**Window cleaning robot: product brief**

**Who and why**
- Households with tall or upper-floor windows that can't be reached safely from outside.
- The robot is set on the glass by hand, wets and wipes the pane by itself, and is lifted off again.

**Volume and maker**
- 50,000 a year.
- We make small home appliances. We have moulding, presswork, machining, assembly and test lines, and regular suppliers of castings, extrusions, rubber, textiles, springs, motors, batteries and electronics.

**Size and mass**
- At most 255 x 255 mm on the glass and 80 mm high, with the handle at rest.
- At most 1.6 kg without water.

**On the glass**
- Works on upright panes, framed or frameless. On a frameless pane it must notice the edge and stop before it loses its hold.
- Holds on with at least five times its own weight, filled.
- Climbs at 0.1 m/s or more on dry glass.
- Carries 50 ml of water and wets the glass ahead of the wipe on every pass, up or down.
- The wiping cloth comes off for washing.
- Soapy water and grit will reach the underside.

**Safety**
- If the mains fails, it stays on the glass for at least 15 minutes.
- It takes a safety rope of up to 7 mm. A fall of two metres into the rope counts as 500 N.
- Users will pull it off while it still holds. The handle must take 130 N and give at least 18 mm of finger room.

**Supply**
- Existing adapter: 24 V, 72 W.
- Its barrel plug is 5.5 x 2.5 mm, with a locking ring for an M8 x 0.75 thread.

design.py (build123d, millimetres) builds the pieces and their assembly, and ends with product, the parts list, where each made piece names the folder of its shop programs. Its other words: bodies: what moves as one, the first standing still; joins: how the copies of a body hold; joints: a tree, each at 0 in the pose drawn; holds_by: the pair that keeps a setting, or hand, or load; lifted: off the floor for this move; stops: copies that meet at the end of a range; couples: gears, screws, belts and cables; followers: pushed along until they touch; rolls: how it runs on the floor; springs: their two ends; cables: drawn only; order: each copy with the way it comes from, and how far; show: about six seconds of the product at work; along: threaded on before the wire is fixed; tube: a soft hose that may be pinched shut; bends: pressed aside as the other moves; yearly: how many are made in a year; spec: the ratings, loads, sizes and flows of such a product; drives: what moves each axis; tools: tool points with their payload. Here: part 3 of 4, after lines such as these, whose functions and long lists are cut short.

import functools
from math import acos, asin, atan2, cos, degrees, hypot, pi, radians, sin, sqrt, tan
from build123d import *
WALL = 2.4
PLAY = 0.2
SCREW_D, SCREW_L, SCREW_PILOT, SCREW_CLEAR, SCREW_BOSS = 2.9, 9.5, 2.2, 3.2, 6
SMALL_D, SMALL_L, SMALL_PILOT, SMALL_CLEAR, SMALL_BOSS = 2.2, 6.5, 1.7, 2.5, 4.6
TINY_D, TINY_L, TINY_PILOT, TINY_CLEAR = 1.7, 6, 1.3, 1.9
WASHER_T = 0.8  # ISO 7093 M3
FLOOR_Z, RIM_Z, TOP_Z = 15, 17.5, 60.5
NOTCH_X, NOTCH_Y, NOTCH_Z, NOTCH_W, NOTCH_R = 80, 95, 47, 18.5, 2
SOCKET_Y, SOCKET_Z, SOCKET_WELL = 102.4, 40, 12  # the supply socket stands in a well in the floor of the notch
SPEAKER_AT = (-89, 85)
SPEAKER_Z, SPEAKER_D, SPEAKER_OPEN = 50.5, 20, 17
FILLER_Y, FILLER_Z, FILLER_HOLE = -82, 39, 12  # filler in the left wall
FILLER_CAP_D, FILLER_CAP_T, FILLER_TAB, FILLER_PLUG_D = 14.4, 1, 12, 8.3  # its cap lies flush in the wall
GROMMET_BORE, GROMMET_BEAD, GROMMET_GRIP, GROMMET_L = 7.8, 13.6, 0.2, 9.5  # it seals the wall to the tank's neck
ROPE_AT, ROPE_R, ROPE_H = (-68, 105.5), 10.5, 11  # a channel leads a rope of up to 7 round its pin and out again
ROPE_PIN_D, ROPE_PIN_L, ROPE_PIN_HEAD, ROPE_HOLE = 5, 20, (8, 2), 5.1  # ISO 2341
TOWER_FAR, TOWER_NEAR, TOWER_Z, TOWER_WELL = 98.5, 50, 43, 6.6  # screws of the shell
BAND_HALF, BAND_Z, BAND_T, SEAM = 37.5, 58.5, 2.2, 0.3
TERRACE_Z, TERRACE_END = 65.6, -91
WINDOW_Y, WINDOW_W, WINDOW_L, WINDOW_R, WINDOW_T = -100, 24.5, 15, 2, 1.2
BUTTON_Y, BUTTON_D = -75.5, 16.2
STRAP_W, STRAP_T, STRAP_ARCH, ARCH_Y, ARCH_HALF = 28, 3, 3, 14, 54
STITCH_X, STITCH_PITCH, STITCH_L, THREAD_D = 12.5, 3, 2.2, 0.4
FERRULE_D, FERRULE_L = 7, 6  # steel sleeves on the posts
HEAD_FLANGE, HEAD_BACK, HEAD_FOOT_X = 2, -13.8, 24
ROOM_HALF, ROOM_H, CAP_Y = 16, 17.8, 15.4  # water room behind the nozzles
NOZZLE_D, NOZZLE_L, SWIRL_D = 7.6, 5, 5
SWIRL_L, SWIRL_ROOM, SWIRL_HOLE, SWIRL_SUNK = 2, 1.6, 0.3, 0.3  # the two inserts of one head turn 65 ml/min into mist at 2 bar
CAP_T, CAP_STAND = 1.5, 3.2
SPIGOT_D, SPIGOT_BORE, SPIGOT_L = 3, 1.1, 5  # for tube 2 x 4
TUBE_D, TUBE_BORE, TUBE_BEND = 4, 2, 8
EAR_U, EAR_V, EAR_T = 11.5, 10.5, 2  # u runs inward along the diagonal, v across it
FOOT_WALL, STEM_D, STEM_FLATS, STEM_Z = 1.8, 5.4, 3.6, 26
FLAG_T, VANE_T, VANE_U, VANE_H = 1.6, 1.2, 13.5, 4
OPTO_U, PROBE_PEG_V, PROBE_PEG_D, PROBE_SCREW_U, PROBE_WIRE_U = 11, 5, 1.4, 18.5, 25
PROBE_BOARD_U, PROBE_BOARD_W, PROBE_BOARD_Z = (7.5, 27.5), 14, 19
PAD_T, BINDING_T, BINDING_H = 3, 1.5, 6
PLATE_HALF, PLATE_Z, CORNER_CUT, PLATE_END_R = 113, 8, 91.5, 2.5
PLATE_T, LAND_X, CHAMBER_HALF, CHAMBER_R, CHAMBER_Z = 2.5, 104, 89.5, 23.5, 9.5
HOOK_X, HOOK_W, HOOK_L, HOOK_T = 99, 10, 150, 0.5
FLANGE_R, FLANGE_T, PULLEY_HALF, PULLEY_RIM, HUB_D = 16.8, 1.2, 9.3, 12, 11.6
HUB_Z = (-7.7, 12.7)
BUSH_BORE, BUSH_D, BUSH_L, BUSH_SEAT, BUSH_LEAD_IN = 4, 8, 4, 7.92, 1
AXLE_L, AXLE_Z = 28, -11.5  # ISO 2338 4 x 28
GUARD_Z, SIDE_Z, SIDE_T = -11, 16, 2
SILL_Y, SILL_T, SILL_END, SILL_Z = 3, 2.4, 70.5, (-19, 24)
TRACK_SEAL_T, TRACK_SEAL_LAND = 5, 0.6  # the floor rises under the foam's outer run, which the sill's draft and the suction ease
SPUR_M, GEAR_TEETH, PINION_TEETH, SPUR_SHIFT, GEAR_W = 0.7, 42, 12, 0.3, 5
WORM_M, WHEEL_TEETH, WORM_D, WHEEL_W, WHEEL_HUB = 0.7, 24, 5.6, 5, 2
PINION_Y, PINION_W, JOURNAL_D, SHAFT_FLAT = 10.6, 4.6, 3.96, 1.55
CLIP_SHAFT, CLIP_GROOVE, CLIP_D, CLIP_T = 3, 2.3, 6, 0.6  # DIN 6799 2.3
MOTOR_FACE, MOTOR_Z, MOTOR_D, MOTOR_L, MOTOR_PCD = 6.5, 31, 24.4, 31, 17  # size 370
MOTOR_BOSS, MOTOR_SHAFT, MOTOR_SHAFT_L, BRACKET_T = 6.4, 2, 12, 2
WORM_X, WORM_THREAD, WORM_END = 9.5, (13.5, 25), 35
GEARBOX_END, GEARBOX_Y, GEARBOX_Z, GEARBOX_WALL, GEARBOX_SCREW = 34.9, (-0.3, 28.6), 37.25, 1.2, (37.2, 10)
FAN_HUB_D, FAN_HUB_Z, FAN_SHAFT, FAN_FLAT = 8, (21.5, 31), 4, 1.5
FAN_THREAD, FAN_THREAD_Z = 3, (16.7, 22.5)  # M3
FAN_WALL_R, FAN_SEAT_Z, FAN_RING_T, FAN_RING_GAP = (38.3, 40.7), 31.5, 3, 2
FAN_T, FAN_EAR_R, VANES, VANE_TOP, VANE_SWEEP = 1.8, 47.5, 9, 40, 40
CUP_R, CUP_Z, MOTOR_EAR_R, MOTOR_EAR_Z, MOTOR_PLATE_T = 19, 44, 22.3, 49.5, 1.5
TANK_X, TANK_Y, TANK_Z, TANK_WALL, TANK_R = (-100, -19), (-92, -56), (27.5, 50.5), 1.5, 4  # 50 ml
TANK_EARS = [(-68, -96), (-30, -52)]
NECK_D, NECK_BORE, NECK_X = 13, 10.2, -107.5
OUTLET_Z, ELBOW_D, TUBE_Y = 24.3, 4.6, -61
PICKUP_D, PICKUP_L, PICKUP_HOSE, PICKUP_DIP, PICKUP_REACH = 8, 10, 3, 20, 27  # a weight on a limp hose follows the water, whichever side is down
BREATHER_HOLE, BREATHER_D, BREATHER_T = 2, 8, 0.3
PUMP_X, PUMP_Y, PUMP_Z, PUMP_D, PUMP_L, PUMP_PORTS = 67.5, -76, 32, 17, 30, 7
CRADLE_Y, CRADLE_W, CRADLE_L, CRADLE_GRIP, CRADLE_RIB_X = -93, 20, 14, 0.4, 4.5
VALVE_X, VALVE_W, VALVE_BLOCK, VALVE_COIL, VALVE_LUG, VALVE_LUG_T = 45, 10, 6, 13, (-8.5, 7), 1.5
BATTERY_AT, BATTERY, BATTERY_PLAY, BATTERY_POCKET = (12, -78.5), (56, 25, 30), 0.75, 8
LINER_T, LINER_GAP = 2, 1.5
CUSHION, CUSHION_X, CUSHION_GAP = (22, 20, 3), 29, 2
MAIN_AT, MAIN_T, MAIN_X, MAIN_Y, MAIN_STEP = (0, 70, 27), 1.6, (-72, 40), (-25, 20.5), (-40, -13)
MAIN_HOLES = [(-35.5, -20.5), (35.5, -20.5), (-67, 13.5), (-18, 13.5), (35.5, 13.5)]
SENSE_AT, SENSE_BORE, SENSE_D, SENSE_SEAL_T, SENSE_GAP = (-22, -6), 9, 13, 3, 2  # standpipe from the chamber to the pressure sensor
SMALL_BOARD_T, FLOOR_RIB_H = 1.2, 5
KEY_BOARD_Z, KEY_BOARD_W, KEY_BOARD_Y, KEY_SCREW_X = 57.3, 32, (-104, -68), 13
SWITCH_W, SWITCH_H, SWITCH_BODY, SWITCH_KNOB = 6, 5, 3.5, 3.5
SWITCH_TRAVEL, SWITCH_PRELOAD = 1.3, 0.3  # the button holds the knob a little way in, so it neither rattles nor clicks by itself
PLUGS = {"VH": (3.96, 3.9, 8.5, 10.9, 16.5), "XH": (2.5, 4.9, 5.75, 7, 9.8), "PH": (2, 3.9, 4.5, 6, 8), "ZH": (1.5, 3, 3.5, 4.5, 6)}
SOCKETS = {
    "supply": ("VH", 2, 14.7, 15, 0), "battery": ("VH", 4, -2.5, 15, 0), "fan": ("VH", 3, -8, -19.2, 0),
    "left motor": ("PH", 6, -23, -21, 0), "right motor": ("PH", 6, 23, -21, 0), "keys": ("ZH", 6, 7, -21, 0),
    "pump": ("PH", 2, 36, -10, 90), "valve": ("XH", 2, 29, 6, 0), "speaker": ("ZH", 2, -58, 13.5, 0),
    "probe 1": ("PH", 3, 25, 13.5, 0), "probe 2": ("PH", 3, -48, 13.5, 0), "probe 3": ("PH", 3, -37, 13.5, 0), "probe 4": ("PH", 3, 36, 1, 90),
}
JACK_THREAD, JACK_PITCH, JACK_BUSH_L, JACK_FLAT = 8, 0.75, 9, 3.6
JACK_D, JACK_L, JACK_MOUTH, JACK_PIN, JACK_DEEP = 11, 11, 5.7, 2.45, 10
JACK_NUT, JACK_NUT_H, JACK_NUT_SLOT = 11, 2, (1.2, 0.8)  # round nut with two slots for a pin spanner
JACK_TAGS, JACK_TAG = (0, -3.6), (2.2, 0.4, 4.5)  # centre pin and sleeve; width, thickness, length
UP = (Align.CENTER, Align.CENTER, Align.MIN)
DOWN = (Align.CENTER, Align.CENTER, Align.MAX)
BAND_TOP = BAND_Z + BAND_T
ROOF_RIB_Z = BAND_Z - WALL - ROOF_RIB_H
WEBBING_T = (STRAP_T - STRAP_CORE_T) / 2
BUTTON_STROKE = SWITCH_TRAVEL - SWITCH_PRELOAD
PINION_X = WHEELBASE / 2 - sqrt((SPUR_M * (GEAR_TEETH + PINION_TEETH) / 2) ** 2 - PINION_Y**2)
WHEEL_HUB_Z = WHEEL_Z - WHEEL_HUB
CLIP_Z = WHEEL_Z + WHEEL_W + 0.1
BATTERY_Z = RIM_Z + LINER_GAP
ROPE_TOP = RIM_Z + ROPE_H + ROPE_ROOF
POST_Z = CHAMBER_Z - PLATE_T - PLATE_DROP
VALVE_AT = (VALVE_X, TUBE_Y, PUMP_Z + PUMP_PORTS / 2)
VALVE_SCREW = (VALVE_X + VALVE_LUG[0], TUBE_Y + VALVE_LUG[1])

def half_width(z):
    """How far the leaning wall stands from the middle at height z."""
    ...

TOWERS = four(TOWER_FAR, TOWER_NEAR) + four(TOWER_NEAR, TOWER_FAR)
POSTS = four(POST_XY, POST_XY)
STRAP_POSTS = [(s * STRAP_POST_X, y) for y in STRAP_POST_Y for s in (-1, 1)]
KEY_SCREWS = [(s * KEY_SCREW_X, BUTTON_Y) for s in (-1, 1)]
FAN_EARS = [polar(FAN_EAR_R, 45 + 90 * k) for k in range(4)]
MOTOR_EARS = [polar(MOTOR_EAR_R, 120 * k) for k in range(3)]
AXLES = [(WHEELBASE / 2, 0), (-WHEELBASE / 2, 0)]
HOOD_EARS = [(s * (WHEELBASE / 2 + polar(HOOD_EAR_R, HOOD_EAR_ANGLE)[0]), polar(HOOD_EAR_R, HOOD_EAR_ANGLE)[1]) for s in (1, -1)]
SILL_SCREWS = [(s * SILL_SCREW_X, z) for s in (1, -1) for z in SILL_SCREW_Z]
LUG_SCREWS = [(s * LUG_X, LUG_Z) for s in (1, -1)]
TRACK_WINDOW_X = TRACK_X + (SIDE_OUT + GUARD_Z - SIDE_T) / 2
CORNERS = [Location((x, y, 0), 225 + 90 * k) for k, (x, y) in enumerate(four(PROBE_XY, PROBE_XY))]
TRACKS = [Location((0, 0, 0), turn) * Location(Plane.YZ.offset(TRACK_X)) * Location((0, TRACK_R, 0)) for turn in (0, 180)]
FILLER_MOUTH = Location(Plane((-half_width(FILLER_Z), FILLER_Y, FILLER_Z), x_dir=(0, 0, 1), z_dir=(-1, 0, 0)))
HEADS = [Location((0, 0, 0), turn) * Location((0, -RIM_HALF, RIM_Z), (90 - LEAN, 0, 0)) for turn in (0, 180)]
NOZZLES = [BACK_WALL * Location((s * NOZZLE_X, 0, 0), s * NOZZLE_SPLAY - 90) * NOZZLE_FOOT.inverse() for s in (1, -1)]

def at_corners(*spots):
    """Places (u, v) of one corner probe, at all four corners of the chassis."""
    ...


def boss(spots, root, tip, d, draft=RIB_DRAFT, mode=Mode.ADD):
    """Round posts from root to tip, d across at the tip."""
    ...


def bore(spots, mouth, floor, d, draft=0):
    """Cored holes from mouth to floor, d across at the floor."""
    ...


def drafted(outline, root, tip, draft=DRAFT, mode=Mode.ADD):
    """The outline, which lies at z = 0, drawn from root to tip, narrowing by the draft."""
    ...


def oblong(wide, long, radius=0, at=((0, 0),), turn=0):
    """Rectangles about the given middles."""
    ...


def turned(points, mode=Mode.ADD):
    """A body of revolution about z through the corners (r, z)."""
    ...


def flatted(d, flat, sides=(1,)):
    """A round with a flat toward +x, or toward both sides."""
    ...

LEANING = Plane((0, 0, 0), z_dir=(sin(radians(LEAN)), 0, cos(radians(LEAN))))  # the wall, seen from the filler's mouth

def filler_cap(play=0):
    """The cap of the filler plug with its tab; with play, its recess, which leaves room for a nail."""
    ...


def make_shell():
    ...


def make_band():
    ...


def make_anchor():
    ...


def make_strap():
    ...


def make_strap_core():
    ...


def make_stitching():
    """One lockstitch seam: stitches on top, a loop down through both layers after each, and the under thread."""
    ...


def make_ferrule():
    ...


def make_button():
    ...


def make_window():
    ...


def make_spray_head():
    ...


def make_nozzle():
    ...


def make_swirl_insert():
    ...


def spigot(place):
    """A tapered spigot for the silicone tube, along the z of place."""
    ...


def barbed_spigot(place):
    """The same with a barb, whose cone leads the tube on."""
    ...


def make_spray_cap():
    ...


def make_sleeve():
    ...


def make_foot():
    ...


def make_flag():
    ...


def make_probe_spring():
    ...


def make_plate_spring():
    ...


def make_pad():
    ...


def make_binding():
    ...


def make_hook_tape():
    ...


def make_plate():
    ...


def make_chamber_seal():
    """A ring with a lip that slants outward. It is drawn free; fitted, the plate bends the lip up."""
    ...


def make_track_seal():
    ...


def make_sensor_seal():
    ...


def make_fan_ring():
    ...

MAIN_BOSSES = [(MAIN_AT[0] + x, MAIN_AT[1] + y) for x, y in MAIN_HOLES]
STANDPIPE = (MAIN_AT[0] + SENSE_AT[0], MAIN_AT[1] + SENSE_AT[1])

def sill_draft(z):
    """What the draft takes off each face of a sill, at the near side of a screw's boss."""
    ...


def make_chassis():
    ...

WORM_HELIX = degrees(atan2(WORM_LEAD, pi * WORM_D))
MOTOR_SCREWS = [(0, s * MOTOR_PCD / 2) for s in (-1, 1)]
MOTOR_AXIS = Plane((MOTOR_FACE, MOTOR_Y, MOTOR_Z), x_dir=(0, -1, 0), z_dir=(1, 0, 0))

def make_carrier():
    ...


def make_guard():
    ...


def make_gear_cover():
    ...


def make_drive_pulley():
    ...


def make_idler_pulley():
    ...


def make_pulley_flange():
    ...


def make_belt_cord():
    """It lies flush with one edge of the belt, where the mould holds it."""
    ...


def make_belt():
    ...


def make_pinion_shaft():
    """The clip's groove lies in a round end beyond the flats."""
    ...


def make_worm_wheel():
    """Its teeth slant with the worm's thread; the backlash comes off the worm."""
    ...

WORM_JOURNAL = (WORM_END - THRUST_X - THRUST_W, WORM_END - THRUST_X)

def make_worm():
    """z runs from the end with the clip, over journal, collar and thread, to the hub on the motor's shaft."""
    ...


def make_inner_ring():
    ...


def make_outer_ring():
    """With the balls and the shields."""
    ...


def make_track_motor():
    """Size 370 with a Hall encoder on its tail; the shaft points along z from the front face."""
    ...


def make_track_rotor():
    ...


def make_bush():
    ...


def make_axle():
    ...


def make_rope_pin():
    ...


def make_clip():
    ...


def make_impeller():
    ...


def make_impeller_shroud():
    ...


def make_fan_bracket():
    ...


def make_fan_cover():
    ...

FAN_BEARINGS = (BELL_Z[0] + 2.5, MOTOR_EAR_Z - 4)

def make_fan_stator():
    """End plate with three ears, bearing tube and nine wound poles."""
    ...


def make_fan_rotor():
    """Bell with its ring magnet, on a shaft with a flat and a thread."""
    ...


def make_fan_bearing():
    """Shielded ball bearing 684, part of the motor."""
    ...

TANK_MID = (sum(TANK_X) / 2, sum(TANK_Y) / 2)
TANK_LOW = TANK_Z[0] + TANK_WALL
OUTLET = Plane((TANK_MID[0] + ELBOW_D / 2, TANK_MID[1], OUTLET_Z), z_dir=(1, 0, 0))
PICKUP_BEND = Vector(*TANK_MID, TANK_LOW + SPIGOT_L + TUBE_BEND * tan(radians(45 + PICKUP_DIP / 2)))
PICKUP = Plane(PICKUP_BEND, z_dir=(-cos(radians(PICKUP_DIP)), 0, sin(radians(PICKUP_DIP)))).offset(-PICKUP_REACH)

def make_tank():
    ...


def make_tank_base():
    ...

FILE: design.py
def make_pickup():
    """Brass weight with a strainer in its mouth; its spigot points along z."""
    with BuildPart() as weight:
        Cylinder(PICKUP_D / 2, PICKUP_L, align=DOWN)
        chamfer(weight.edges().filter_by(GeomType.CIRCLE), 0.5)
        spigot(Location())
        bore([(0, 0)], SPIGOT_L, -PICKUP_L, SPIGOT_BORE + 0.3)
        bore([(0, 0)], -PICKUP_L, 1.5 - PICKUP_L, PICKUP_D - 2.5)
    return weight.part


def make_vent():
    with BuildPart() as patch:
        Cylinder(BREATHER_D / 2, BREATHER_T, align=UP)
    return patch.part

def make_grommet():
    """Pushed in from outside: it is squeezed in the shell's hole, its bead stays behind the wall, and its spigot seals in the tank's neck."""
    shoulder, waist, stem, bead, inner = -NECK_X - half_width(FILLER_Z), FILLER_HOLE / 2 + GROMMET_GRIP, NECK_BORE / 2 + GROMMET_GRIP, GROMMET_BEAD / 2, GROMMET_BORE / 2
    with BuildPart() as grommet:
        turned([(0, 0), (bead, 0), (bead, shoulder + 0.8), (bead - 0.8, shoulder), (stem, shoulder), (stem, 0.8 - GROMMET_L), (stem - 0.6, -GROMMET_L), (0, -GROMMET_L)])
        split(bisect_by=LEANING.offset(-WALL), keep=Keep.BOTTOM)
        boss([(0, 0)], shoulder + 0.8, 0, 2 * waist, 0)
        split(bisect_by=LEANING.offset(-FILLER_CAP_T), keep=Keep.BOTTOM)
        turned([(0, 0), (inner + 1.4, 0), (inner, -3), (inner, -GROMMET_L), (0, -GROMMET_L)], Mode.SUBTRACT)
    return grommet.part


def make_filler_plug():
    """It seals in the grommet."""
    r, tip = FILLER_PLUG_D / 2, 0.5 - GROMMET_L
    with BuildPart() as plug:
        turned([(0, 0), (r, 0), (r, tip + 1.2), (r - 0.8, tip), (r - 2.1, tip), (r - 2.2, -2), (0, -2)])
        split(bisect_by=LEANING.offset(-FILLER_CAP_T / 2), keep=Keep.BOTTOM)
        add(filler_cap())
    return plug.part


def make_pump():
    """Diaphragm pump with its motor behind; the ports point along z, the outlet at +y."""
    with BuildPart() as pump:
        Cylinder(PUMP_D / 2, PUMP_L, align=DOWN)
        chamfer(pump.edges().filter_by(GeomType.CIRCLE), 0.6)
        turned([(PUMP_D / 2 - 0.4, -7), (PUMP_D, -7), (PUMP_D, -7.6), (PUMP_D / 2 - 0.4, -7.6)], Mode.SUBTRACT)
        for s in (-1, 1):
            barbed_spigot(Location((0, s * PUMP_PORTS / 2, 0)))
            with Locations((s, PUMP_D / 2, 2 - PUMP_L)):  # terminals
                Box(0.5, 4, 1.6)
        bore([(0, s * PUMP_PORTS / 2) for s in (-1, 1)], SPIGOT_L, -4, SPIGOT_BORE)
        drafted(oblong(4, PUMP_PORTS + 3, 1.5), -3, -5, 0, Mode.SUBTRACT)  # valve room
    return pump.part


def make_cradle():
    with BuildPart() as cradle:
        with BuildSketch():
            Circle(CRADLE_W / 2)
            Rectangle(CRADLE_W + 2 * CRADLE_GRIP, PUMP_Z - RIM_Z, align=(Align.CENTER, Align.MAX))
            Circle(PUMP_D / 2 - CRADLE_GRIP, mode=Mode.SUBTRACT)
            with Locations(*[(s * 4.5, RIM_Z - PUMP_Z + 3.2) for s in (-1, 1)]):
                SlotOverall(6, 2.6, mode=Mode.SUBTRACT)
        extrude(amount=CRADLE_L / 2 + CRADLE_GRIP, both=True)
    return cradle.part


def make_valve():
    """Change-over valve, fed from +x. At rest it is open to the front head; its coil opens it to the rear one instead."""
    inlet, front, rear = [Plane((0, 0, 0), z_dir=way) for way in ((1, 0, 0), (0, -1, 0), (0, 1, 0))]
    with BuildPart() as valve:
        drafted(oblong(VALVE_W, VALVE_W, 1), -VALVE_BLOCK / 2, VALVE_BLOCK / 2, 0)
        boss([(0, 0)], VALVE_BLOCK / 2, VALVE_BLOCK / 2 + VALVE_COIL, VALVE_W, 0)
        with BuildSketch(Plane.XY.offset(-VALVE_BLOCK / 2)):
            SlotCenterPoint((VALVE_LUG[0] / 2, VALVE_LUG[1] / 2), VALVE_LUG, SMALL_BOSS)
            with Locations(VALVE_LUG):
                Circle(SMALL_CLEAR / 2, mode=Mode.SUBTRACT)
        extrude(amount=VALVE_LUG_T)
        for way in (inlet, front, rear):
            barbed_spigot(way.offset(VALVE_W / 2))
        with Locations(inlet.offset(-0.5), front.offset(-0.5), rear.offset(2)):
            Cylinder(SPIGOT_BORE / 2, VALVE_W / 2 + SPIGOT_L + 1, align=UP, mode=Mode.SUBTRACT)
    return valve.part


CAPS = [head * Location((0, CAP_Y, HEAD_BACK), turn) for head, turn in zip(HEADS, (0, 180))]


def tube(*points, d=TUBE_D):
    """Silicone tube of bore 2 along the points, stretched over a spigot at each end."""
    points = [Vector(p) for p in points]
    with BuildLine() as way:
        FilletPolyline(*points, radius=TUBE_BEND)
    with BuildPart() as hose:
        with BuildSketch(Plane(points[0], z_dir=points[1] - points[0])):
            Circle(d / 2)
            Circle(TUBE_BORE / 2, mode=Mode.SUBTRACT)
        sweep(path=way.wire())
        with Locations(Plane(points[0], z_dir=points[1] - points[0]), Plane(points[-1], z_dir=points[-2] - points[-1])):
            Cylinder(sqrt(d**2 - TUBE_BORE**2 + SPIGOT_D**2) / 2, SPIGOT_L - 0.2, align=UP)
            Cylinder(SPIGOT_D / 2 - 0.15, SPIGOT_L - 0.3, align=UP, mode=Mode.SUBTRACT)
            Cylinder(TUBE_BORE / 2 + 0.1, SPIGOT_L, align=UP, mode=Mode.SUBTRACT)
    return hose.part


def make_pickup_hose():
    return tube((*TANK_MID, TANK_LOW + 0.5), PICKUP_BEND, PICKUP.offset(0.5).origin, d=PICKUP_HOSE)


def make_suction_tube():
    low = PUMP_Z - PUMP_PORTS / 2
    return tube(OUTLET.offset(0.5).origin, (-38, TANK_MID[1], OUTLET_Z), (-26, TUBE_Y, OUTLET_Z), (-14, TUBE_Y, OUTLET_Z), (6, TUBE_Y, low), (PUMP_X, TUBE_Y, low), (PUMP_X, PUMP_Y + 0.5, low))


def make_pressure_tube():
    return tube((PUMP_X, PUMP_Y + 0.5, VALVE_AT[2]), (PUMP_X, TUBE_Y, VALVE_AT[2]), (VALVE_X + VALVE_W / 2 + 0.5, TUBE_Y, VALVE_AT[2]))


def head_tube(cap, way, level):
    end = (cap * Location((ROOM_HALF + 0.3, 0, -CAP_STAND))).position
    return tube((VALVE_X, TUBE_Y + way * (VALVE_W / 2 + 0.5), VALVE_AT[2]), (VALVE_X, level, VALVE_AT[2]), (VALVE_X, end.Y, end.Z), end)


def make_front_tube():
    return head_tube(CAPS[0], -1, TUBE_Y - 13)


def make_rear_tube():
    return head_tube(CAPS[1], 1, MAIN_AT[1])


# ---------------------------------------------------------------- electrics


def pin_row(family, ways):
    return [((k - (ways - 1) / 2) * PLUGS[family][0], 0) for k in range(ways)]


PIN_HOLE = {"VH": 1.7, "XH": 0.95, "PH": 0.75, "ZH": 0.7}
WIRE_PITCH, WIRE_HOLE = 2, 0.8
KEY_WIRES = [((k - 2.5) * WIRE_PITCH, -84) for k in range(6)]
PROBE_WIRES = [(PROBE_WIRE_U, (k - 1) * WIRE_PITCH) for k in range(3)]


def make_main_board():
    with BuildPart() as board:
        with BuildSketch() as outline:
            with BuildLine():
                Polyline((MAIN_X[0], MAIN_STEP[1]), MAIN_STEP, (MAIN_STEP[0], MAIN_Y[0]), (MAIN_X[1], MAIN_Y[0]), (MAIN_X[1], MAIN_Y[1]), (MAIN_X[0], MAIN_Y[1]), close=True)
            make_face()
            fillet(outline.vertices(), 1)
            with Locations(*MAIN_HOLES):
                Circle(SCREW_CLEAR / 2, mode=Mode.SUBTRACT)
            for family, ways, x, y, turn in SOCKETS.values():
                with Locations(Location((x, y, 0), turn)):
                    with Locations(*pin_row(family, ways)):
                        Circle(PIN_HOLE[family] / 2, mode=Mode.SUBTRACT)
        extrude(amount=MAIN_T)
    return board.part


def make_key_board():
    with BuildPart() as board:
        with BuildSketch():
            with Locations((0, sum(KEY_BOARD_Y) / 2)):
                RectangleRounded(KEY_BOARD_W, KEY_BOARD_Y[1] - KEY_BOARD_Y[0], 2)
            with Locations(*KEY_SCREWS):
                Circle(SMALL_CLEAR / 2, mode=Mode.SUBTRACT)
            with Locations(*KEY_WIRES):
                Circle(WIRE_HOLE / 2, mode=Mode.SUBTRACT)
        extrude(amount=SMALL_BOARD_T)
    return board.part


def make_probe_board():
    with BuildPart() as board:
        with BuildSketch():
            with Locations((sum(PROBE_BOARD_U) / 2, 0)):
                RectangleRounded(PROBE_BOARD_U[1] - PROBE_BOARD_U[0], PROBE_BOARD_W, 1)
            for spots, d in (([(PROBE_SCREW_U, 0)], SMALL_CLEAR), ([(OPTO_U, PROBE_PEG_V)], PROBE_PEG_D + 0.1), (PROBE_WIRES, WIRE_HOLE)):
                with Locations(*spots):
                    Circle(d / 2, mode=Mode.SUBTRACT)
        extrude(amount=SMALL_BOARD_T)
    return board.part


def plug_room(family, ways, less=0):
    """The plug's section, with the rib that keys it."""
    pitch, more, deep = PLUGS[family][:3]
    with BuildSketch() as outline:
        with Locations((0, -0.55)):
            Rectangle((ways - 1) * pitch + more - 1.4 - less, deep - 1.4 - less)
        with Locations((0, deep / 2 - 1.15)):
            Rectangle(1.2 - less, 1.2)
    return outline.sketch


def socket(family, ways):
    pitch, more, deep, high, _ = PLUGS[family]
    with BuildPart() as body:
        drafted(oblong((ways - 1) * pitch + more, deep, at=[(0, -0.55)]), 0, high, 0)
        drafted(plug_room(family, ways), high, 1.5, 0, Mode.SUBTRACT)
        boss(pin_row(family, ways), 0, -MAIN_T - 1, PIN_HOLE[family] - 0.1, 0)
    return body.part


def plug(family, ways):
    pitch, more, deep, high, top = PLUGS[family]
    with BuildPart() as body:
        drafted(plug_room(family, ways, -0.04), 1.5, top, 0)
        drafted(oblong((ways - 1) * pitch + more, deep - 1.4, at=[(0, -0.55)]), top - 1, top, 0)  # flange to pull it by
    return body.part


def make_xh2_socket():
    return socket("XH", 2)


def make_xh2_plug():
    return plug("XH", 2)


def make_vh2_socket():
    return socket("VH", 2)


def make_vh2_plug():
    return plug("VH", 2)


def make_vh3_socket():
    return socket("VH", 3)


def make_vh3_plug():
    return plug("VH", 3)


def make_vh4_socket():
    return socket("VH", 4)


def make_vh4_plug():
    return plug("VH", 4)


def make_zh2_socket():
    return socket("ZH", 2)


def make_zh2_plug():
    return plug("ZH", 2)


def make_zh6_socket():
    return socket("ZH", 6)


def make_zh6_plug():
    return plug("ZH", 6)


def make_ph2_socket():
    return socket("PH", 2)


def make_ph2_plug():
    return plug("PH", 2)


def make_ph3_socket():
    return socket("PH", 3)


def make_ph3_plug():
    return plug("PH", 3)


def make_ph6_socket():
    return socket("PH", 6)


def make_ph6_plug():
    return plug("PH", 6)


def make_optical_switch():
    with BuildPart() as fork:
        Box(4, 6, 5, align=UP)
        drafted(oblong(4, 3), 5, 1, 0, Mode.SUBTRACT)
    return fork.part


def make_switch_body():
    with BuildPart() as body:
        Box(SWITCH_W, SWITCH_W, SWITCH_BODY, align=UP)
        drafted(oblong(SWITCH_W + 1, 2.6), 0, 0.3, 0)  # two terminals
        bore([(0, 0)], SWITCH_BODY, SWITCH_BODY - 0.8 - BUTTON_STROKE, SWITCH_KNOB + 0.2)
    return body.part


def make_switch_knob():
    with BuildPart() as knob:
        boss([(0, 0)], SWITCH_BODY - 0.8, SWITCH_H - SWITCH_PRELOAD, SWITCH_KNOB, 0)
    return knob.part


def make_battery():
    with BuildPart() as pack:
        Box(*BATTERY, align=UP)
        fillet(pack.edges(), 2)
    return pack.part


def make_cushion():
    with BuildPart() as cushion:
        with BuildSketch():
            RectangleRounded(*CUSHION[:2], 2)
        extrude(amount=CUSHION[2])
    return cushion.part


def make_liner():
    with BuildPart() as liner:
        with BuildSketch():
            RectangleRounded(BATTERY[0] - 4, BATTERY[1] - 4, 2)
        extrude(amount=-LINER_T)
    return liner.part


def make_speaker():
    r = SPEAKER_D / 2
    with BuildPart() as speaker:
        turned([(0, -0.9), (3.6, -1.4), (r - 1.6, -0.5), (r - 1.6, 0), (r, 0), (r, -1), (r - 1.9, -1), (7.7, -2.5), (5, -2.5), (5, -4), (0, -4)])
        drafted(oblong(4, 1.8, at=[(0, -6.2)]), -2.5, -3.2, 0)  # solder pads
    return speaker.part


def make_jack_body():
    with BuildPart() as body:
        Cylinder(JACK_D / 2, JACK_L, align=DOWN)
        drafted(flatted(JACK_THREAD, JACK_FLAT), 0, JACK_BUSH_L, 0)  # the flat keeps it from turning
        bore([(0, 0)], JACK_BUSH_L, JACK_BUSH_L - JACK_DEEP, JACK_MOUTH)
    return body.part


def make_jack_contacts():
    wide, thick, long = JACK_TAG
    with BuildPart() as metal:
        boss([(0, 0)], JACK_BUSH_L - JACK_DEEP, JACK_BUSH_L - 1, JACK_PIN, 0)
        fillet(metal.edges().group_by(Axis.Z)[-1], 0.3 * JACK_PIN)
        for y in JACK_TAGS:
            with Locations((0, y, -JACK_L - long / 2)):
                Box(wide, thick, long)
            with Locations(Location((0, y, -JACK_L - 0.65 * long), (90, 0, 0))):
                Cylinder(0.28 * wide, 2, mode=Mode.SUBTRACT)  # wire eye
    return metal.part


def make_jack_nut():
    with BuildPart() as nut:
        with BuildSketch():
            Circle(JACK_NUT / 2)
            Circle(JACK_THREAD / 2, mode=Mode.SUBTRACT)
        extrude(amount=JACK_NUT_H)
        drafted(oblong(JACK_NUT_SLOT[0], JACK_NUT + 1), JACK_NUT_H, JACK_NUT_H - JACK_NUT_SLOT[1], 0, Mode.SUBTRACT)
    return nut.part


def pan_screw(d, long, head, high, pointed=True):
    tip = (0.1 * d, 0.8 * d) if pointed else (0.38 * d, 0.12 * d)
    with BuildPart() as screw:
        turned([(0, high), (0.33 * head, high), (head / 2, 0.58 * high), (head / 2, 0), (d / 2, 0), (d / 2, tip[1] - long), (tip[0], -long), (0, -long)])
        for turn in (0, 90):
            drafted(oblong(d, 0.22 * d, turn=turn), high, high / 2, 0, Mode.SUBTRACT)
    return screw.part


def make_screw():
    return pan_screw(SCREW_D, SCREW_L, 5.5, 2.4)


def make_small_screw():
    return pan_screw(SMALL_D, SMALL_L, 4.2, 1.83)


def make_motor_screw():
    return pan_screw(3, 5, 5.6, 2.4, pointed=False)


def make_flag_screw():
    return pan_screw(TINY_D, TINY_L, 3.2, 1.41)


def make_impeller_nut():
    with BuildPart() as nut:
        with BuildSketch():
            RegularPolygon(2.75, 6, major_radius=False)
        extrude(amount=2.4)
        turned([(0, 0), (2.75, 0), (3.3, 0.4), (3.3, 2), (2.75, 2.4), (0, 2.4)], Mode.INTERSECT)
        turned([(0, 2.4), (2.6, 2.4), (2.6, 3.6), (2.2, 4), (0, 4)])
        bore([(0, 0)], 0, 4, FAN_THREAD)
    return nut.part


def make_washer():
    with BuildPart() as washer:
        turned([(1.6, 0), (4.5, 0), (4.5, WASHER_T), (1.6, WASHER_T)])
    return washer.part


# ---------------------------------------------------------------- places

FLIP = Location((0, 0, 0), (180, 0, 0))
SIDES = [Location((0, 0, 0), 90 * k) for k in range(4)]
PINION = Location((PINION_X, PINION_Y, 0))
MOTORS = [track * Location(MOTOR_AXIS) for track in TRACKS]
PUMP = Location(Plane((PUMP_X, PUMP_Y, PUMP_Z), x_dir=(-1, 0, 0), z_dir=(0, 1, 0)))
SOCKET_AT = {name: Location(MAIN_AT) * Location((x, y, MAIN_T), turn) for name, (_, _, x, y, turn) in SOCKETS.items()}
SUPPLY = Location((NOTCH_X, SOCKET_Y, SOCKET_Z - WALL))
WORMS = [motor * Location((0, 0, WORM_END - MOTOR_FACE)) * FLIP for motor in MOTORS]
SWITCH = Location((0, BUTTON_Y, KEY_BOARD_Z + SMALL_BOARD_T))


def at(x=0, y=0, z=0):
    return Location((x, y, z))


def sockets_of(family, ways):
    return [SOCKET_AT[name] for name, kind in SOCKETS.items() if kind[:2] == (family, ways)]


def sill_seat(x, z):
    return Location((x, SILL_Y + SILL_T - sill_draft(z), z), (-90, 0, 0))


if __name__ == "__main__":
    screw, small_screw, flag_screw, bush = make_screw(), make_small_screw(), make_flag_screw(), make_bush()
    binding, hook_tape, washer, plate_spring = make_binding(), make_hook_tape(), make_washer(), make_plate_spring()
    sleeve, foot, flag, probe_spring, probe_board, optical_switch = make_sleeve(), make_foot(), make_flag(), make_probe_spring(), make_probe_board(), make_optical_switch()
    spray_head, spray_cap, nozzle, swirl_insert = make_spray_head(), make_spray_cap(), make_nozzle(), make_swirl_insert()
    strap, stitching, ferrule, pulley_flange, inner_ring, outer_ring = make_strap(), make_stitching(), make_ferrule(), make_pulley_flange(), make_inner_ring(), make_outer_ring()
    carrier, guard, gear_cover, track_seal, belt, belt_cord = make_carrier(), make_guard(), make_gear_cover(), make_track_seal(), make_belt(), make_belt_cord()
    drive_pulley, idler_pulley, axle, pinion_shaft, worm_wheel = make_drive_pulley(), make_idler_pulley(), make_axle(), make_pinion_shaft(), make_worm_wheel()
    clip, worm, track_motor, track_rotor, motor_screw, fan_bearing = make_clip(), make_worm(), make_track_motor(), make_track_rotor(), make_motor_screw(), make_fan_bearing()
    assembly = Compound(children=[
        at() * make_chassis(),  # Chassis-1
        at() * make_shell(),  # Shell-1
        at() * make_band(),  # Band-1
        at() * make_anchor(),  # Strap anchor-1
        *[at(z=BAND_TOP + z) * strap for z in (0, STRAP_T - WEBBING_T)],  # Strap
        at(z=BAND_TOP + WEBBING_T) * make_strap_core(),  # Strap core-1
        *[at(s * STITCH_X, 0, BAND_TOP) * stitching for s in (-1, 1)],  # Stitching
        *[at(x, y, BAND_Z) * ferrule for x, y in STRAP_POSTS],  # Strap sleeve
        at(y=BUTTON_Y) * make_button(),  # Button-1
        at(0, WINDOW_Y, TERRACE_Z) * make_window(),  # Window-1
        *[at(x, y, BAND_Z - WALL) * FLIP * screw for x, y in STRAP_POSTS],  # Strap screw
        *[at(x, y, TOWER_Z - 2) * FLIP * screw for x, y in TOWERS],  # Shell screw
        at(*ROPE_AT, ROPE_TOP) * make_rope_pin(),  # Rope pin-1
        at() * make_plate(),  # Pad plate-1
        at() * make_pad(),  # Pad-1
        *[side * at(y=PLATE_HALF) * binding for side in SIDES],  # Pad binding
        *[side * at(0, HOOK_X, PAD_T) * hook_tape for side in SIDES],  # Hook tape
        at() * make_chamber_seal(),  # Chamber seal-1
        *[at(x, y, CHAMBER_Z) * plate_spring for x, y in POSTS],  # Plate spring
        *[at(x, y, POST_Z - WASHER_T) * washer for x, y in POSTS],  # Post washer
        *[at(x, y, POST_Z - WASHER_T) * FLIP * screw for x, y in POSTS],  # Post screw
        *[corner * sleeve for corner in CORNERS],  # Probe sleeve
        *[at(x, y, FLOOR_Z - EAR_T) * FLIP * small_screw for x, y in at_corners((EAR_U, EAR_V), (EAR_U, -EAR_V))],  # Sleeve screw
        *[corner * foot for corner in CORNERS],  # Probe foot
        *[corner * at(z=FOOT_WALL) * probe_spring for corner in CORNERS],  # Probe spring
        *[corner * flag for corner in CORNERS],  # Probe flag
        *[corner * at(z=STEM_Z + FLAG_T) * flag_screw for corner in CORNERS],  # Flag screw
        *[corner * at(z=PROBE_BOARD_Z) * probe_board for corner in CORNERS],  # Probe board
        *[corner * at(OPTO_U, 0, PROBE_BOARD_Z + SMALL_BOARD_T) * optical_switch for corner in CORNERS],  # Optical switch
        *[corner * at(PROBE_SCREW_U, 0, PROBE_BOARD_Z + SMALL_BOARD_T) * small_screw for corner in CORNERS],  # Probe board screw
        *[track * carrier for track in TRACKS],  # Track carrier
        *[track * guard for track in TRACKS],  # Track guard
        *[track * at(x, y, GUARD_Z - SIDE_T) * FLIP * screw for track in TRACKS for x, y in HOOD_EARS],  # Guard screw
        *[track * sill_seat(x, z) * screw for track in TRACKS for x, z in SILL_SCREWS + LUG_SCREWS],  # Sill screw
        *[at(s * TRACK_WINDOW_X, 0, RIM_Z + TRACK_SEAL_T / 2) * track_seal for s in (1, -1)],  # Track seal
        *[track * at(x, y, AXLE_Z) * axle for track in TRACKS for x, y in AXLES],  # Axle
        *[track * at(*AXLES[0]) * drive_pulley for track in TRACKS],  # Drive pulley
        *[track * at(*AXLES[1]) * idler_pulley for track in TRACKS],  # Idler pulley
        *[track * at(x, y, z) * bush for track in TRACKS for x, y in AXLES for z in (HUB_Z[0], HUB_Z[1] - BUSH_L)],  # Pulley bush
        *[track * at(x, y, -PULLEY_HALF) * pulley_flange for track in TRACKS for x, y in AXLES],  # Pulley flange
        *[track * belt for track in TRACKS],  # Track belt
        *[track * belt_cord for track in TRACKS],  # Belt cord
        *[track * PINION * at(z=z) * bush for track in TRACKS for z in (SIDE_Z, WHEEL_HUB_Z - PLAY - BUSH_L)],  # Pinion bush
        *[track * PINION * pinion_shaft for track in TRACKS],  # Pinion shaft
        *[track * PINION * worm_wheel for track in TRACKS],  # Worm wheel
        *[track * PINION * at(z=CLIP_Z) * clip for track in TRACKS],  # Clip
        *[motor * track_motor for motor in MOTORS],  # Track motor
        *[motor * track_rotor for motor in MOTORS],  # Track motor rotor
        *[place * worm for place in WORMS],  # Worm
        *[place * at(z=WORM_JOURNAL[0]) * inner_ring for place in WORMS],  # Worm bearing inner ring
        *[place * at(z=WORM_JOURNAL[0]) * outer_ring for place in WORMS],  # Worm bearing outer ring
        *[place * at(z=WORM_JOURNAL[0] - CLIP_T) * clip for place in WORMS],  # Worm clip
        *[motor * at(x, y, BRACKET_T) * motor_screw for motor in MOTORS for x, y in MOTOR_SCREWS],  # Motor screw
        *[track * gear_cover for track in TRACKS],  # Gear cover
        *[track * at(*GEARBOX_SCREW, SILL_Z[1] + GEARBOX_WALL) * small_screw for track in TRACKS],  # Gear cover screw
        at(z=FAN_SEAT_Z - FAN_RING_GAP + FAN_RING_T / 2) * make_fan_ring(),  # Fan ring-1
        at() * make_fan_bracket(),  # Fan bracket-1
        at() * make_fan_stator(),  # Fan stator-1
        *[at(z=z) * fan_bearing for z in FAN_BEARINGS],  # Fan bearing
        at() * make_fan_rotor(),  # Fan rotor-1
        *[at(x, y, MOTOR_EAR_Z + MOTOR_PLATE_T) * small_screw for x, y in MOTOR_EARS],  # Stator screw
        at() * make_impeller(),  # Impeller-1
        at(z=FAN_HUB_Z[0]) * FLIP * make_impeller_nut(),  # Impeller nut-1
        at() * make_impeller_shroud(),  # Impeller shroud-1
        at() * make_fan_cover(),  # Fan cover-1
        *[at(x, y, FAN_SEAT_Z + 2 * FAN_T) * screw for x, y in FAN_EARS],  # Fan screw
        at() * make_tank(),  # Tank-1
        at() * make_tank_base(),  # Tank base-1
        at() * make_pickup_hose(),  # Pick-up hose-1
        Location(PICKUP) * make_pickup(),  # Pick-up-1
        at(*TANK_MID, TANK_Z[1]) * make_vent(),  # Tank vent-1
        *[at(x, y, TANK_LOW) * screw for x, y in TANK_EARS],  # Tank screw
        FILLER_MOUTH * make_grommet(),  # Filler grommet-1
        FILLER_MOUTH * make_filler_plug(),  # Filler plug-1
        PUMP * make_pump(),  # Pump-1
        PUMP * at(z=CRADLE_Y - PUMP_Y) * make_cradle(),  # Pump cradle-1
        at(*VALVE_AT) * make_valve(),  # Valve-1
        at(*VALVE_SCREW, VALVE_AT[2] - VALVE_BLOCK / 2 + VALVE_LUG_T) * small_screw,  # Valve screw-1
        at() * make_suction_tube(),  # Suction tube-1
        at() * make_pressure_tube(),  # Pressure tube-1
        at() * make_front_tube(),  # Front tube-1
        at() * make_rear_tube(),  # Rear tube-1
        *[head * spray_head for head in HEADS],  # Spray head
        *[cap * spray_cap for cap in CAPS],  # Spray cap
        *[head * seat * nozzle for head in HEADS for seat in NOZZLES],  # Nozzle
        *[head * seat * at(z=NOZZLE_L - SWIRL_SUNK - SWIRL_L) * swirl_insert for head in HEADS for seat in NOZZLES],  # Swirl insert
        at(*BATTERY_AT, BATTERY_Z) * make_battery(),  # Battery-1
        at(*BATTERY_AT, BATTERY_Z) * make_liner(),  # Battery liner-1
        at(CUSHION_X, BATTERY_AT[1], BATTERY_Z + BATTERY[2]) * make_cushion(),  # Battery cushion-1
        at(*STANDPIPE, MAIN_AT[2] - SENSE_GAP + SENSE_SEAL_T / 2) * make_sensor_seal(),  # Sensor seal-1
        at(*MAIN_AT) * make_main_board(),  # Main board-1
        *[at(x, y, MAIN_AT[2] + MAIN_T) * screw for x, y in MAIN_BOSSES],  # Main board screw
        *[place * make_xh2_socket() for place in sockets_of("XH", 2)],  # XH2 socket
        *[place * make_xh2_plug() for place in sockets_of("XH", 2)],  # XH2 plug
        *[place * make_vh2_socket() for place in sockets_of("VH", 2)],  # VH2 socket
        *[place * make_vh2_plug() for place in sockets_of("VH", 2)],  # VH2 plug
        *[place * make_vh3_socket() for place in sockets_of("VH", 3)],  # VH3 socket
        *[place * make_vh3_plug() for place in sockets_of("VH", 3)],  # VH3 plug
        *[place * make_vh4_socket() for place in sockets_of("VH", 4)],  # VH4 socket

        *[place * make_vh4_plug() for place in sockets_of("VH", 4)],  # VH4 plug
        *[place * make_zh2_socket() for place in sockets_of("ZH", 2)],  # ZH2 socket
        *[place * make_zh2_plug() for place in sockets_of("ZH", 2)],  # ZH2 plug
        *[place * make_zh6_socket() for place in sockets_of("ZH", 6)],  # ZH6 socket
        *[place * make_zh6_plug() for place in sockets_of("ZH", 6)],  # ZH6 plug
        *[place * make_ph2_socket() for place in sockets_of("PH", 2)],  # PH2 socket
        *[place * make_ph2_plug() for place in sockets_of("PH", 2)],  # PH2 plug
        *[place * make_ph3_socket() for place in sockets_of("PH", 3)],  # PH3 socket
        *[place * make_ph3_plug() for place in sockets_of("PH", 3)],  # PH3 plug
        *[place * make_ph6_socket() for place in sockets_of("PH", 6)],  # PH6 socket
        *[place * make_ph6_plug() for place in sockets_of("PH", 6)],  # PH6 plug
        at(z=KEY_BOARD_Z) * make_key_board(),  # Key board-1
        SWITCH * make_switch_body(),  # Switch-1
        SWITCH * make_switch_knob(),  # Switch knob-1
        *[at(x, y, KEY_BOARD_Z) * FLIP * small_screw for x, y in KEY_SCREWS],  # Key board screw
        at(*SPEAKER_AT, SPEAKER_Z) * make_speaker(),  # Speaker-1
        SUPPLY * make_jack_body(),  # Supply socket-1
        SUPPLY * make_jack_contacts(),  # Socket contacts-1
        SUPPLY * at(z=WALL) * make_jack_nut(),  # Socket nut-1
    ])


# ---------------------------------------------------------------- product

ABOVE, BELOW = [0, 0, 1], [0, 0, -1]
HANDS = ("right", "left")
GEAR_RATIO = GEAR_TEETH / PINION_TEETH
WHITE, GREY, BLACK, OLIVE = "white plastic", "#858585 plastic", "black plastic", "#6b6418 fabric"
TAPPING, SMALL_TAPPING = {"bought": f"TAPPING {SCREW_D}x{SCREW_L}"}, {"bought": f"TAPPING {SMALL_D}x{SMALL_L}"}
BUSH = {"bought": "sintered bronze bush 4 x 8 x 4, bore E7, oiled", "material": "sintered bronze", "finish": "bronze"}
TRACK_MOTOR = "DC motor 370, 24 V 6000 rpm at 10 mN m and 0.42 A, with knurled shaft, end play 0.3, and Hall encoder"
FAN_MOTOR = "brushless outer-rotor motor 34 x 13, 9 slots and 6 magnet poles, 2000 rpm per volt, 0.25 ohm, 4 A, 24 V 48 W"
TACT_SWITCH = "long-travel tactile switch 6 x 6 x 5 with rubber dome, type EVQP1, surface mount, travel 1.3, 3.5 N"
DC_SOCKET = "locking DC barrel socket 5.5 x 2.5, rear mount, bush M8 x 0.75 for the screw ring of the plug, 24 V 5 A"
PLUG_AMPS = {"VH": 10, "XH": 3, "PH": 2, "ZH": 1}
TUBE = {"bought": "silicone tube 2 x 4", "material": "silicone", "finish": "clear", "tube": TUBE_D}


def spot(place, x=0, y=0, z=0):
    return [round(v, 3) for v in (place * at(x, y, z)).position]


def heading(place, x=0, y=0, z=0):
    return [round(v, 5) for v in (place * at(x, y, z)).position - place.position]


def copies(name, last, first=1):
    return [f"{name}-{k}" for k in range(first, last + 1)]


def share(name, each, k):
    """The copies that belong to unit k, counted from 0."""
    return copies(name, each * (k + 1), each * k + 1)


def put(names, way=None, travel=30, **more):
    step = {"put": [names] if isinstance(names, str) else names}
    return step | ({"from": way, "travel": travel} if way else {}) | more


def group(name, *steps):
    return {"group": name, "steps": list(steps)}


def made(folder, material, finish, **more):
    return {"folder": folder, "material": material, "finish": finish} | more


def connector(family, ways, part):
    return {"bought": f"JST {family} {part}, {ways} ways, keyed, {PLUG_AMPS[family]} A", "material": "PA6", "finish": "#efe9d8 plastic"}


SOCKET_COPIES = [f"{family}{ways} socket-{k + 1}" for family, ways in sorted({kind[:2] for kind in SOCKETS.values()}) for k in range(len(sockets_of(family, ways)))]
PLUG_COPIES = [name.replace("socket", "plug") for name in SOCKET_COPIES]


def track_steps(k):
    track, hand, n = TRACKS[k], HANDS[k], k + 1
    out, inward, ahead, behind = heading(track, z=1), heading(track, z=-1), heading(track, 1), heading(track, -1)
    bushes = share("Pulley bush", 4, k)
    pulleys = [group(f"{hand} {name.lower()}", put(f"{name}-{n}"), put(bushes[2 * i], inward), put(bushes[2 * i + 1], out)) for i, name in enumerate(("Drive pulley", "Idler pulley"))]
    wheel_lead = pi * WORM_M * WHEEL_TEETH / tan(radians(WORM_HELIX))
    worm = group(f"{hand} worm", put(f"Worm-{n}"), put([f"Worm bearing {ring} ring-{n}" for ring in ("inner", "outer")], ahead), put(f"Worm clip-{n}", heading(WORMS[k], -1)))
    return pulleys + [worm, group(f"{hand} belt", put(f"Belt cord-{n}"), put(f"Track belt-{n}", out)), group(
        f"{hand} track", put(f"Track carrier-{n}"),
        put(f"Pinion bush-{2 * n - 1}", inward, 40), put(f"Pinion bush-{2 * n}", out), put(share("Axle", 2, k), inward, 40), put(f"Pinion shaft-{n}", inward, 60),
        put(f"@{hand} worm", out), put([f"Track motor-{n}", f"Track motor rotor-{n}"], behind, 40), put(share("Motor screw", 2, k), ahead, 40),
        put(f"Worm wheel-{n}", out, 12, lead=round(wheel_lead), at=spot(track * PINION)), put(f"Clip-{n}", path=[heading(track, -5), heading(track, z=20)]),
        put(f"Gear cover-{n}", out), put(f"Gear cover screw-{n}", out),  # worm, wheel and pinion are greased before the cover goes on
        put(f"@{hand} drive pulley", inward, 40), put(f"@{hand} idler pulley", inward, 40), put(f"@{hand} belt", inward, 40), put(share("Pulley flange", 2, k), inward),
        put(f"Track guard-{n}", inward), put(share("Guard screw", 2, k), inward))]


def head_steps(k):
    n = k + 1
    steps = [put(f"Spray head-{n}"), put(f"Spray cap-{n}", heading(HEADS[k], z=-1))]
    for i, seat in enumerate(NOZZLES):
        out = heading(HEADS[k] * seat, z=1)
        steps += [put(f"{name}-{2 * k + i + 1}", path=[[3 * v for v in out], heading(HEADS[k], z=20)]) for name in ("Nozzle", "Swirl insert")]
    return group(f"spray head {n}", *steps)


def wire(d, colour, *corners):
    """A lead along the corners, bent round each with a radius of 3.6 diameters."""
    corners = [Vector(p) for p in corners]
    ways = [(b - a).normalized() for a, b in zip(corners, corners[1:])]
    points = [(corners[0], ways[0])]
    for corner, before, after in zip(corners[1:], ways, ways[1:]):
        cut = 3.6 * d * tan(radians(before.get_angle(after)) / 2)
        points += [(corner - before * cut, before), (corner + after * cut, after)]
    points.append((corners[-1], ways[-1]))
    return {"d": d, "finish": f"{colour} plastic", "through": [["frame", [round(v, 2) for v in p], [round(v, 3) for v in way]] for p, way in points]}


def down_to(name, pin, level):
    """The last two corners of a lead: over a pin of its plug, and on it."""
    family, ways = SOCKETS[name][:2]
    x, y, z = spot(SOCKET_AT[name], (pin - (ways + 1) / 2) * PLUGS[family][0], -0.55, PLUGS[family][4])
    return (x, y, level), (x, y, z)


def loom(name, colours, level, way, d=0.9):
    """One lead for each pin of a plug; way gives its corners from the pin's number, counted from the middle."""
    return [wire(d, colour, *way(pin - (len(colours) + 1) / 2), *down_to(name, pin, level)) for pin, colour in enumerate(colours, 1)]


def motor_way(k, i):
    s = 1 - 2 * k
    x, y, z = spot(MOTORS[k], -1.4 * i, 8, -MOTOR_L - 5)
    lane = [(76 + i, y - 7 + i, WIRE_Z), (76 + i, 49 - i, WIRE_Z)] if s > 0 else [(-76 + i, 47 + i, WIRE_Z - 2)]
    return [(x, y, z), (x, y - s * (8 - i), z), *lane]


def probe_way(k, i):
    x, y, z = spot(CORNERS[k], PROBE_WIRE_U, i * WIRE_PITCH, PROBE_BOARD_Z + SMALL_BOARD_T)
    return [(x, y, z)] + [
        [(x, y, PROBE_LEVELS[0])],
        [(x, y, PROBE_LEVELS[1]), (-62, 77 - i, PROBE_LEVELS[1])],
        [(x, y, TANK_Z[0] - 2), (x, i - 46, TANK_Z[0] - 2), (x, i - 46, WIRE_Z), (i - 66, -26, WIRE_Z), (i - 66, 66 - i, WIRE_Z)],
        [(x, y, WIRE_Z), (70.8 + i, -55, WIRE_Z), (70.8 + i, 71 + 2 * i, WIRE_Z)],
    ][k]


def key_way(i):
    x, y = i * WIRE_PITCH, KEY_WIRES[0][1]
    level = (BATTERY_Z + BATTERY[2] + ROOF_RIB_Z) / 2  # between the battery and the roof's ribs
    return [(x, y, KEY_BOARD_Z), (x, y, level), (i, -55 - 0.6 * i, level), (48 + i, -30 - 0.6 * i, WIRE_Z + 2), (48 + i, 32 + 0.6 * i, WIRE_Z + 2)]


WIRE_Z = 52
PROBE_LEVELS = (44, 42, WIRE_Z, WIRE_Z)

product = {
    "name": "Window cleaning robot",
    "yearly": 50000,
    "pieces": {
        "Chassis": made("chassis", "ABS", WHITE),
        "Shell": made("shell", "ABS", WHITE),
        "Band": made("band", "ABS", WHITE),
        "Strap anchor": made("anchor", "ABS", WHITE),
        "Strap": made("strap", "fabric", "#b0b0b0 fabric"),
        "Strap core": made("strap_core", "stainless spring steel 301", "stainless steel", flexible=True),
        "Button": made("button", "ABS", "#1ab0c8 plastic"),
        "Window": made("window", "PC", "#303030 plastic"),
        "Pad plate": made("plate", "ABS", "#d4d4d4 plastic"),
        "Pad": made("pad", "fabric", OLIVE),
        "Pad binding": made("binding", "fabric", OLIVE),
        "Hook tape": made("hook_tape", "fabric", "white fabric"),
        "Chamber seal": made("chamber_seal", "silicone", "black rubber"),  # 40 Shore A
        "Plate spring": made("plate_spring", "stainless steel 304", "stainless steel"),
        "Probe sleeve": made("sleeve", "ABS", WHITE),
        "Probe foot": made("foot", "acetal (POM)", BLACK),
        "Probe spring": made("probe_spring", "stainless steel 304", "stainless steel"),
        "Probe flag": made("flag", "ABS", BLACK),
        "Probe board": made("probe_board", "FR4", "green"),
        "Track carrier": made("carrier", "PC-ABS", "dark grey plastic"),
        "Track guard": made("guard", "PC-ABS", "dark grey plastic"),
        "Gear cover": made("gear_cover", "PC-ABS", "dark grey plastic"),
        "Track seal": made("track_seal", "foam", "black foam"),  # closed-cell EPDM, like all the foam
        "Drive pulley": made("drive_pulley", "acetal (POM)", "#f2f0e6 plastic"),
        "Idler pulley": made("idler_pulley", "acetal (POM)", "#f2f0e6 plastic"),
        "Pulley flange": made("pulley_flange", "acetal (POM)", "#f2f0e6 plastic"),
        "Track belt": made("belt", "silicone", "#8c8c8c rubber"),
        "Pinion shaft": made("pinion_shaft", "stainless steel 303", "stainless steel"),
        "Worm wheel": made("worm_wheel", "acetal (POM)", "#f2f0e6 plastic"),
        "Worm": made("worm", "brass C360", "brass"),
        "Fan ring": made("fan_ring", "foam", "black foam"),
        "Fan bracket": made("fan_bracket", "PC-ABS", BLACK),
        "Fan cover": made("fan_cover", "PC-ABS", BLACK),
        "Impeller": made("impeller", "PA6-GF30", BLACK),
        "Impeller shroud": made("impeller_shroud", "PA6-GF30", BLACK),
        "Tank": made("tank", "ABS", "#cfe3ee plastic"),
        "Tank base": made("tank_base", "ABS", "#cfe3ee plastic"),
        "Filler grommet": made("grommet", "silicone", "white rubber"),
        "Filler plug": made("filler_plug", "silicone", "white rubber"),
        "Pump cradle": made("cradle", "silicone", "#8c8c8c rubber"),
        "Spray head": made("spray_head", "ABS", GREY),
        "Spray cap": made("spray_cap", "ABS", GREY),
        "Nozzle": made("nozzle", "ABS", "#989898 plastic"),
        "Battery cushion": made("cushion", "foam", "black foam"),
        "Battery liner": made("liner", "foam", "black foam"),
        "Sensor seal": made("sensor_seal", "foam", "black foam"),
        "Main board": made("main_board", "FR4", "green"),
        "Key board": made("key_board", "FR4", "green"),
        **{name: TAPPING for name in ("Strap screw", "Shell screw", "Post screw", "Guard screw", "Sill screw", "Fan screw", "Tank screw", "Main board screw")},
        **{name: SMALL_TAPPING for name in ("Sleeve screw", "Probe board screw", "Gear cover screw", "Stator screw", "Valve screw", "Key board screw")},
        "Flag screw": {"bought": f"TAPPING {TINY_D}x{TINY_L}"},
        "Impeller nut": {"bought": f"ISO10511 M{FAN_THREAD}"},
        "Motor screw": {"bought": "ISO7045 M3x5"},  # with a nylon locking patch on its thread
        "Post washer": {"bought": "large or penny washer ISO7093 M3, 9 x 0.8, zinc steel", "material": "steel", "finish": "zinc steel"},
        "Rope pin": {"bought": f"clevis pin ISO2341 A {ROPE_PIN_D} x {ROPE_PIN_L}, stainless", "material": "stainless steel 303", "finish": "stainless steel"},
        "Strap sleeve": {"bought": f"spacer sleeve {FERRULE_D} x {SCREW_BOSS} x {FERRULE_L}, stainless", "material": "stainless steel 304", "finish": "stainless steel"},
        "Stitching": {"bought": f"polyester sewing thread {THREAD_D}", "material": "fabric", "finish": "#d8d8d8 fabric"},
        "Axle": {"bought": f"ISO2338 {BUSH_BORE}x{AXLE_L}"},  # class h8
        **{name: {"bought": f"DIN6799 {CLIP_GROOVE}"} for name in ("Clip", "Worm clip")},
        **{f"Worm bearing {ring} ring": {"bought": "BEARING 623"} for ring in ("inner", "outer")},
        "Belt cord": {"bought": "endless woven polyester band 239 x 17 x 0.25", "material": "fabric", "finish": "#8c8c8c fabric"},
        "Pulley bush": BUSH,
        "Pinion bush": BUSH,
        "Track motor": {"bought": TRACK_MOTOR, "material": "steel", "finish": "zinc steel", "grams": 57,
                        "threads": [{"male": False, "d": 3, "pitch": 0.5, "from": [x, y, 0], "to": [x, y, -4.5]} for x, y in MOTOR_SCREWS]},
        "Track motor rotor": {"bought": TRACK_MOTOR, "material": "steel", "finish": "steel", "grams": 3},
        "Fan stator": {"bought": FAN_MOTOR, "material": "steel", "finish": "copper", "grams": 50},
        "Fan bearing": {"bought": FAN_MOTOR, "material": "steel", "finish": "steel", "grams": 1},
        "Fan rotor": {"bought": FAN_MOTOR, "material": "steel", "finish": "zinc steel", "grams": 32,
                      "threads": [{"male": True, "d": FAN_THREAD, "pitch": 0.5, "from": [0, 0, FAN_THREAD_Z[0]], "to": [0, 0, FAN_THREAD_Z[1]]}]},
        "Pump": {"bought": "diaphragm water pump 17 x 30 with sprung outlet valve, 3.3 V 0.4 A, 65 ml/min 2 bar", "material": "PP", "finish": "#e6e6e6 plastic", "grams": 15},
        "Valve": {"bought": "miniature 3/2 solenoid valve for water, stainless core, EPDM seats, 3.3 V 0.25 A, 3 bar", "material": "PP", "finish": "stainless steel", "grams": 8},
        "Pick-up": {"bought": "weighted pick-up filter 8 x 10 for tube 2 x 3, nickel-plated brass", "material": "brass, nickel-plated", "finish": "nickel", "grams": 4},
        "Pick-up hose": TUBE | {"bought": "silicone tube 2 x 3", "tube": PICKUP_HOSE},
        **{name: TUBE | {"bought": "silicone tube 2 x 4, 70 Shore A"} for name in ("Pressure tube", "Front tube", "Rear tube")},
        "Suction tube": TUBE,
        "Swirl insert": {"bought": "misting swirl insert 5 x 2, hole 0.3, cone of 40 degrees, stainless", "material": "stainless steel 304", "finish": "stainless steel"},
        "Tank vent": {"bought": "self-adhesive vent 8 x 0.3, polyester membrane that passes air and holds water", "material": "PET", "finish": WHITE},
        "Battery": {"bought": "lithium-ion pack 4S 14.8 V 650 mAh, 5 A, with protection board and thermistor", "finish": "#2a62b8 plastic", "grams": 75},
        "Optical switch": {"bought": "slotted optical switch, gap 3, surface mount, 20 mA", "material": "PC", "finish": BLACK},
        "Switch": {"bought": TACT_SWITCH, "material": "PA6", "finish": BLACK},
        "Switch knob": {"bought": TACT_SWITCH, "material": "PA6", "finish": BLACK},
        "Speaker": {"bought": "small loudspeaker 20 x 4, 32 ohm, 0.25 W", "material": "steel", "finish": "blackened steel", "grams": 2.5},
        "Supply socket": {"bought": DC_SOCKET, "material": "brass, nickel-plated", "finish": "nickel", "grams": 5, "threads": [{"male": True, "d": JACK_THREAD, "pitch": JACK_PITCH, "from": [0, 0, 0], "to": [0, 0, JACK_BUSH_L]}]},
        "Socket contacts": {"bought": DC_SOCKET, "material": "brass, nickel-plated", "finish": "nickel", "grams": 0.55},
        "Socket nut": {"bought": DC_SOCKET, "material": "brass, nickel-plated", "finish": "nickel", "grams": 0.6, "threads": [{"male": False, "d": JACK_THREAD, "pitch": JACK_PITCH, "from": [0, 0, 0], "to": [0, 0, JACK_NUT_H]}]},
        **{f"{family}{ways} {part}": connector(family, ways, part) for family, ways, *_ in SOCKETS.values() for part in ("socket", "plug")},
    },
    "bodies": {
        "frame": ["Chassis-1"],
        "pad plate": ["Pad plate-1", "Pad-1", *copies("Pad binding", 4), *copies("Hook tape", 4)],
        **{f"probe {n}": [f"Probe foot-{n}", f"Probe flag-{n}", f"Flag screw-{n}"] for n in range(1, 5)},
        "button": ["Button-1"],
        "knob": ["Switch knob-1"],
        "impeller": ["Fan rotor-1", "Impeller-1", "Impeller nut-1", "Impeller shroud-1"],
        **{f"{hand} drive pulley": [f"Drive pulley-{k + 1}", f"Pulley flange-{2 * k + 1}", *share("Pulley bush", 2, 2 * k)] for k, hand in enumerate(HANDS)},
        **{f"{hand} idler pulley": [f"Idler pulley-{k + 1}", f"Pulley flange-{2 * k + 2}", *share("Pulley bush", 2, 2 * k + 1)] for k, hand in enumerate(HANDS)},
        **{f"{hand} pinion": [f"Pinion shaft-{k + 1}", f"Worm wheel-{k + 1}", f"Clip-{k + 1}"] for k, hand in enumerate(HANDS)},
        **{f"{hand} worm": [f"{name}-{k + 1}" for name in ("Track motor rotor", "Worm", "Worm bearing inner ring", "Worm clip")] for k, hand in enumerate(HANDS)},
    },
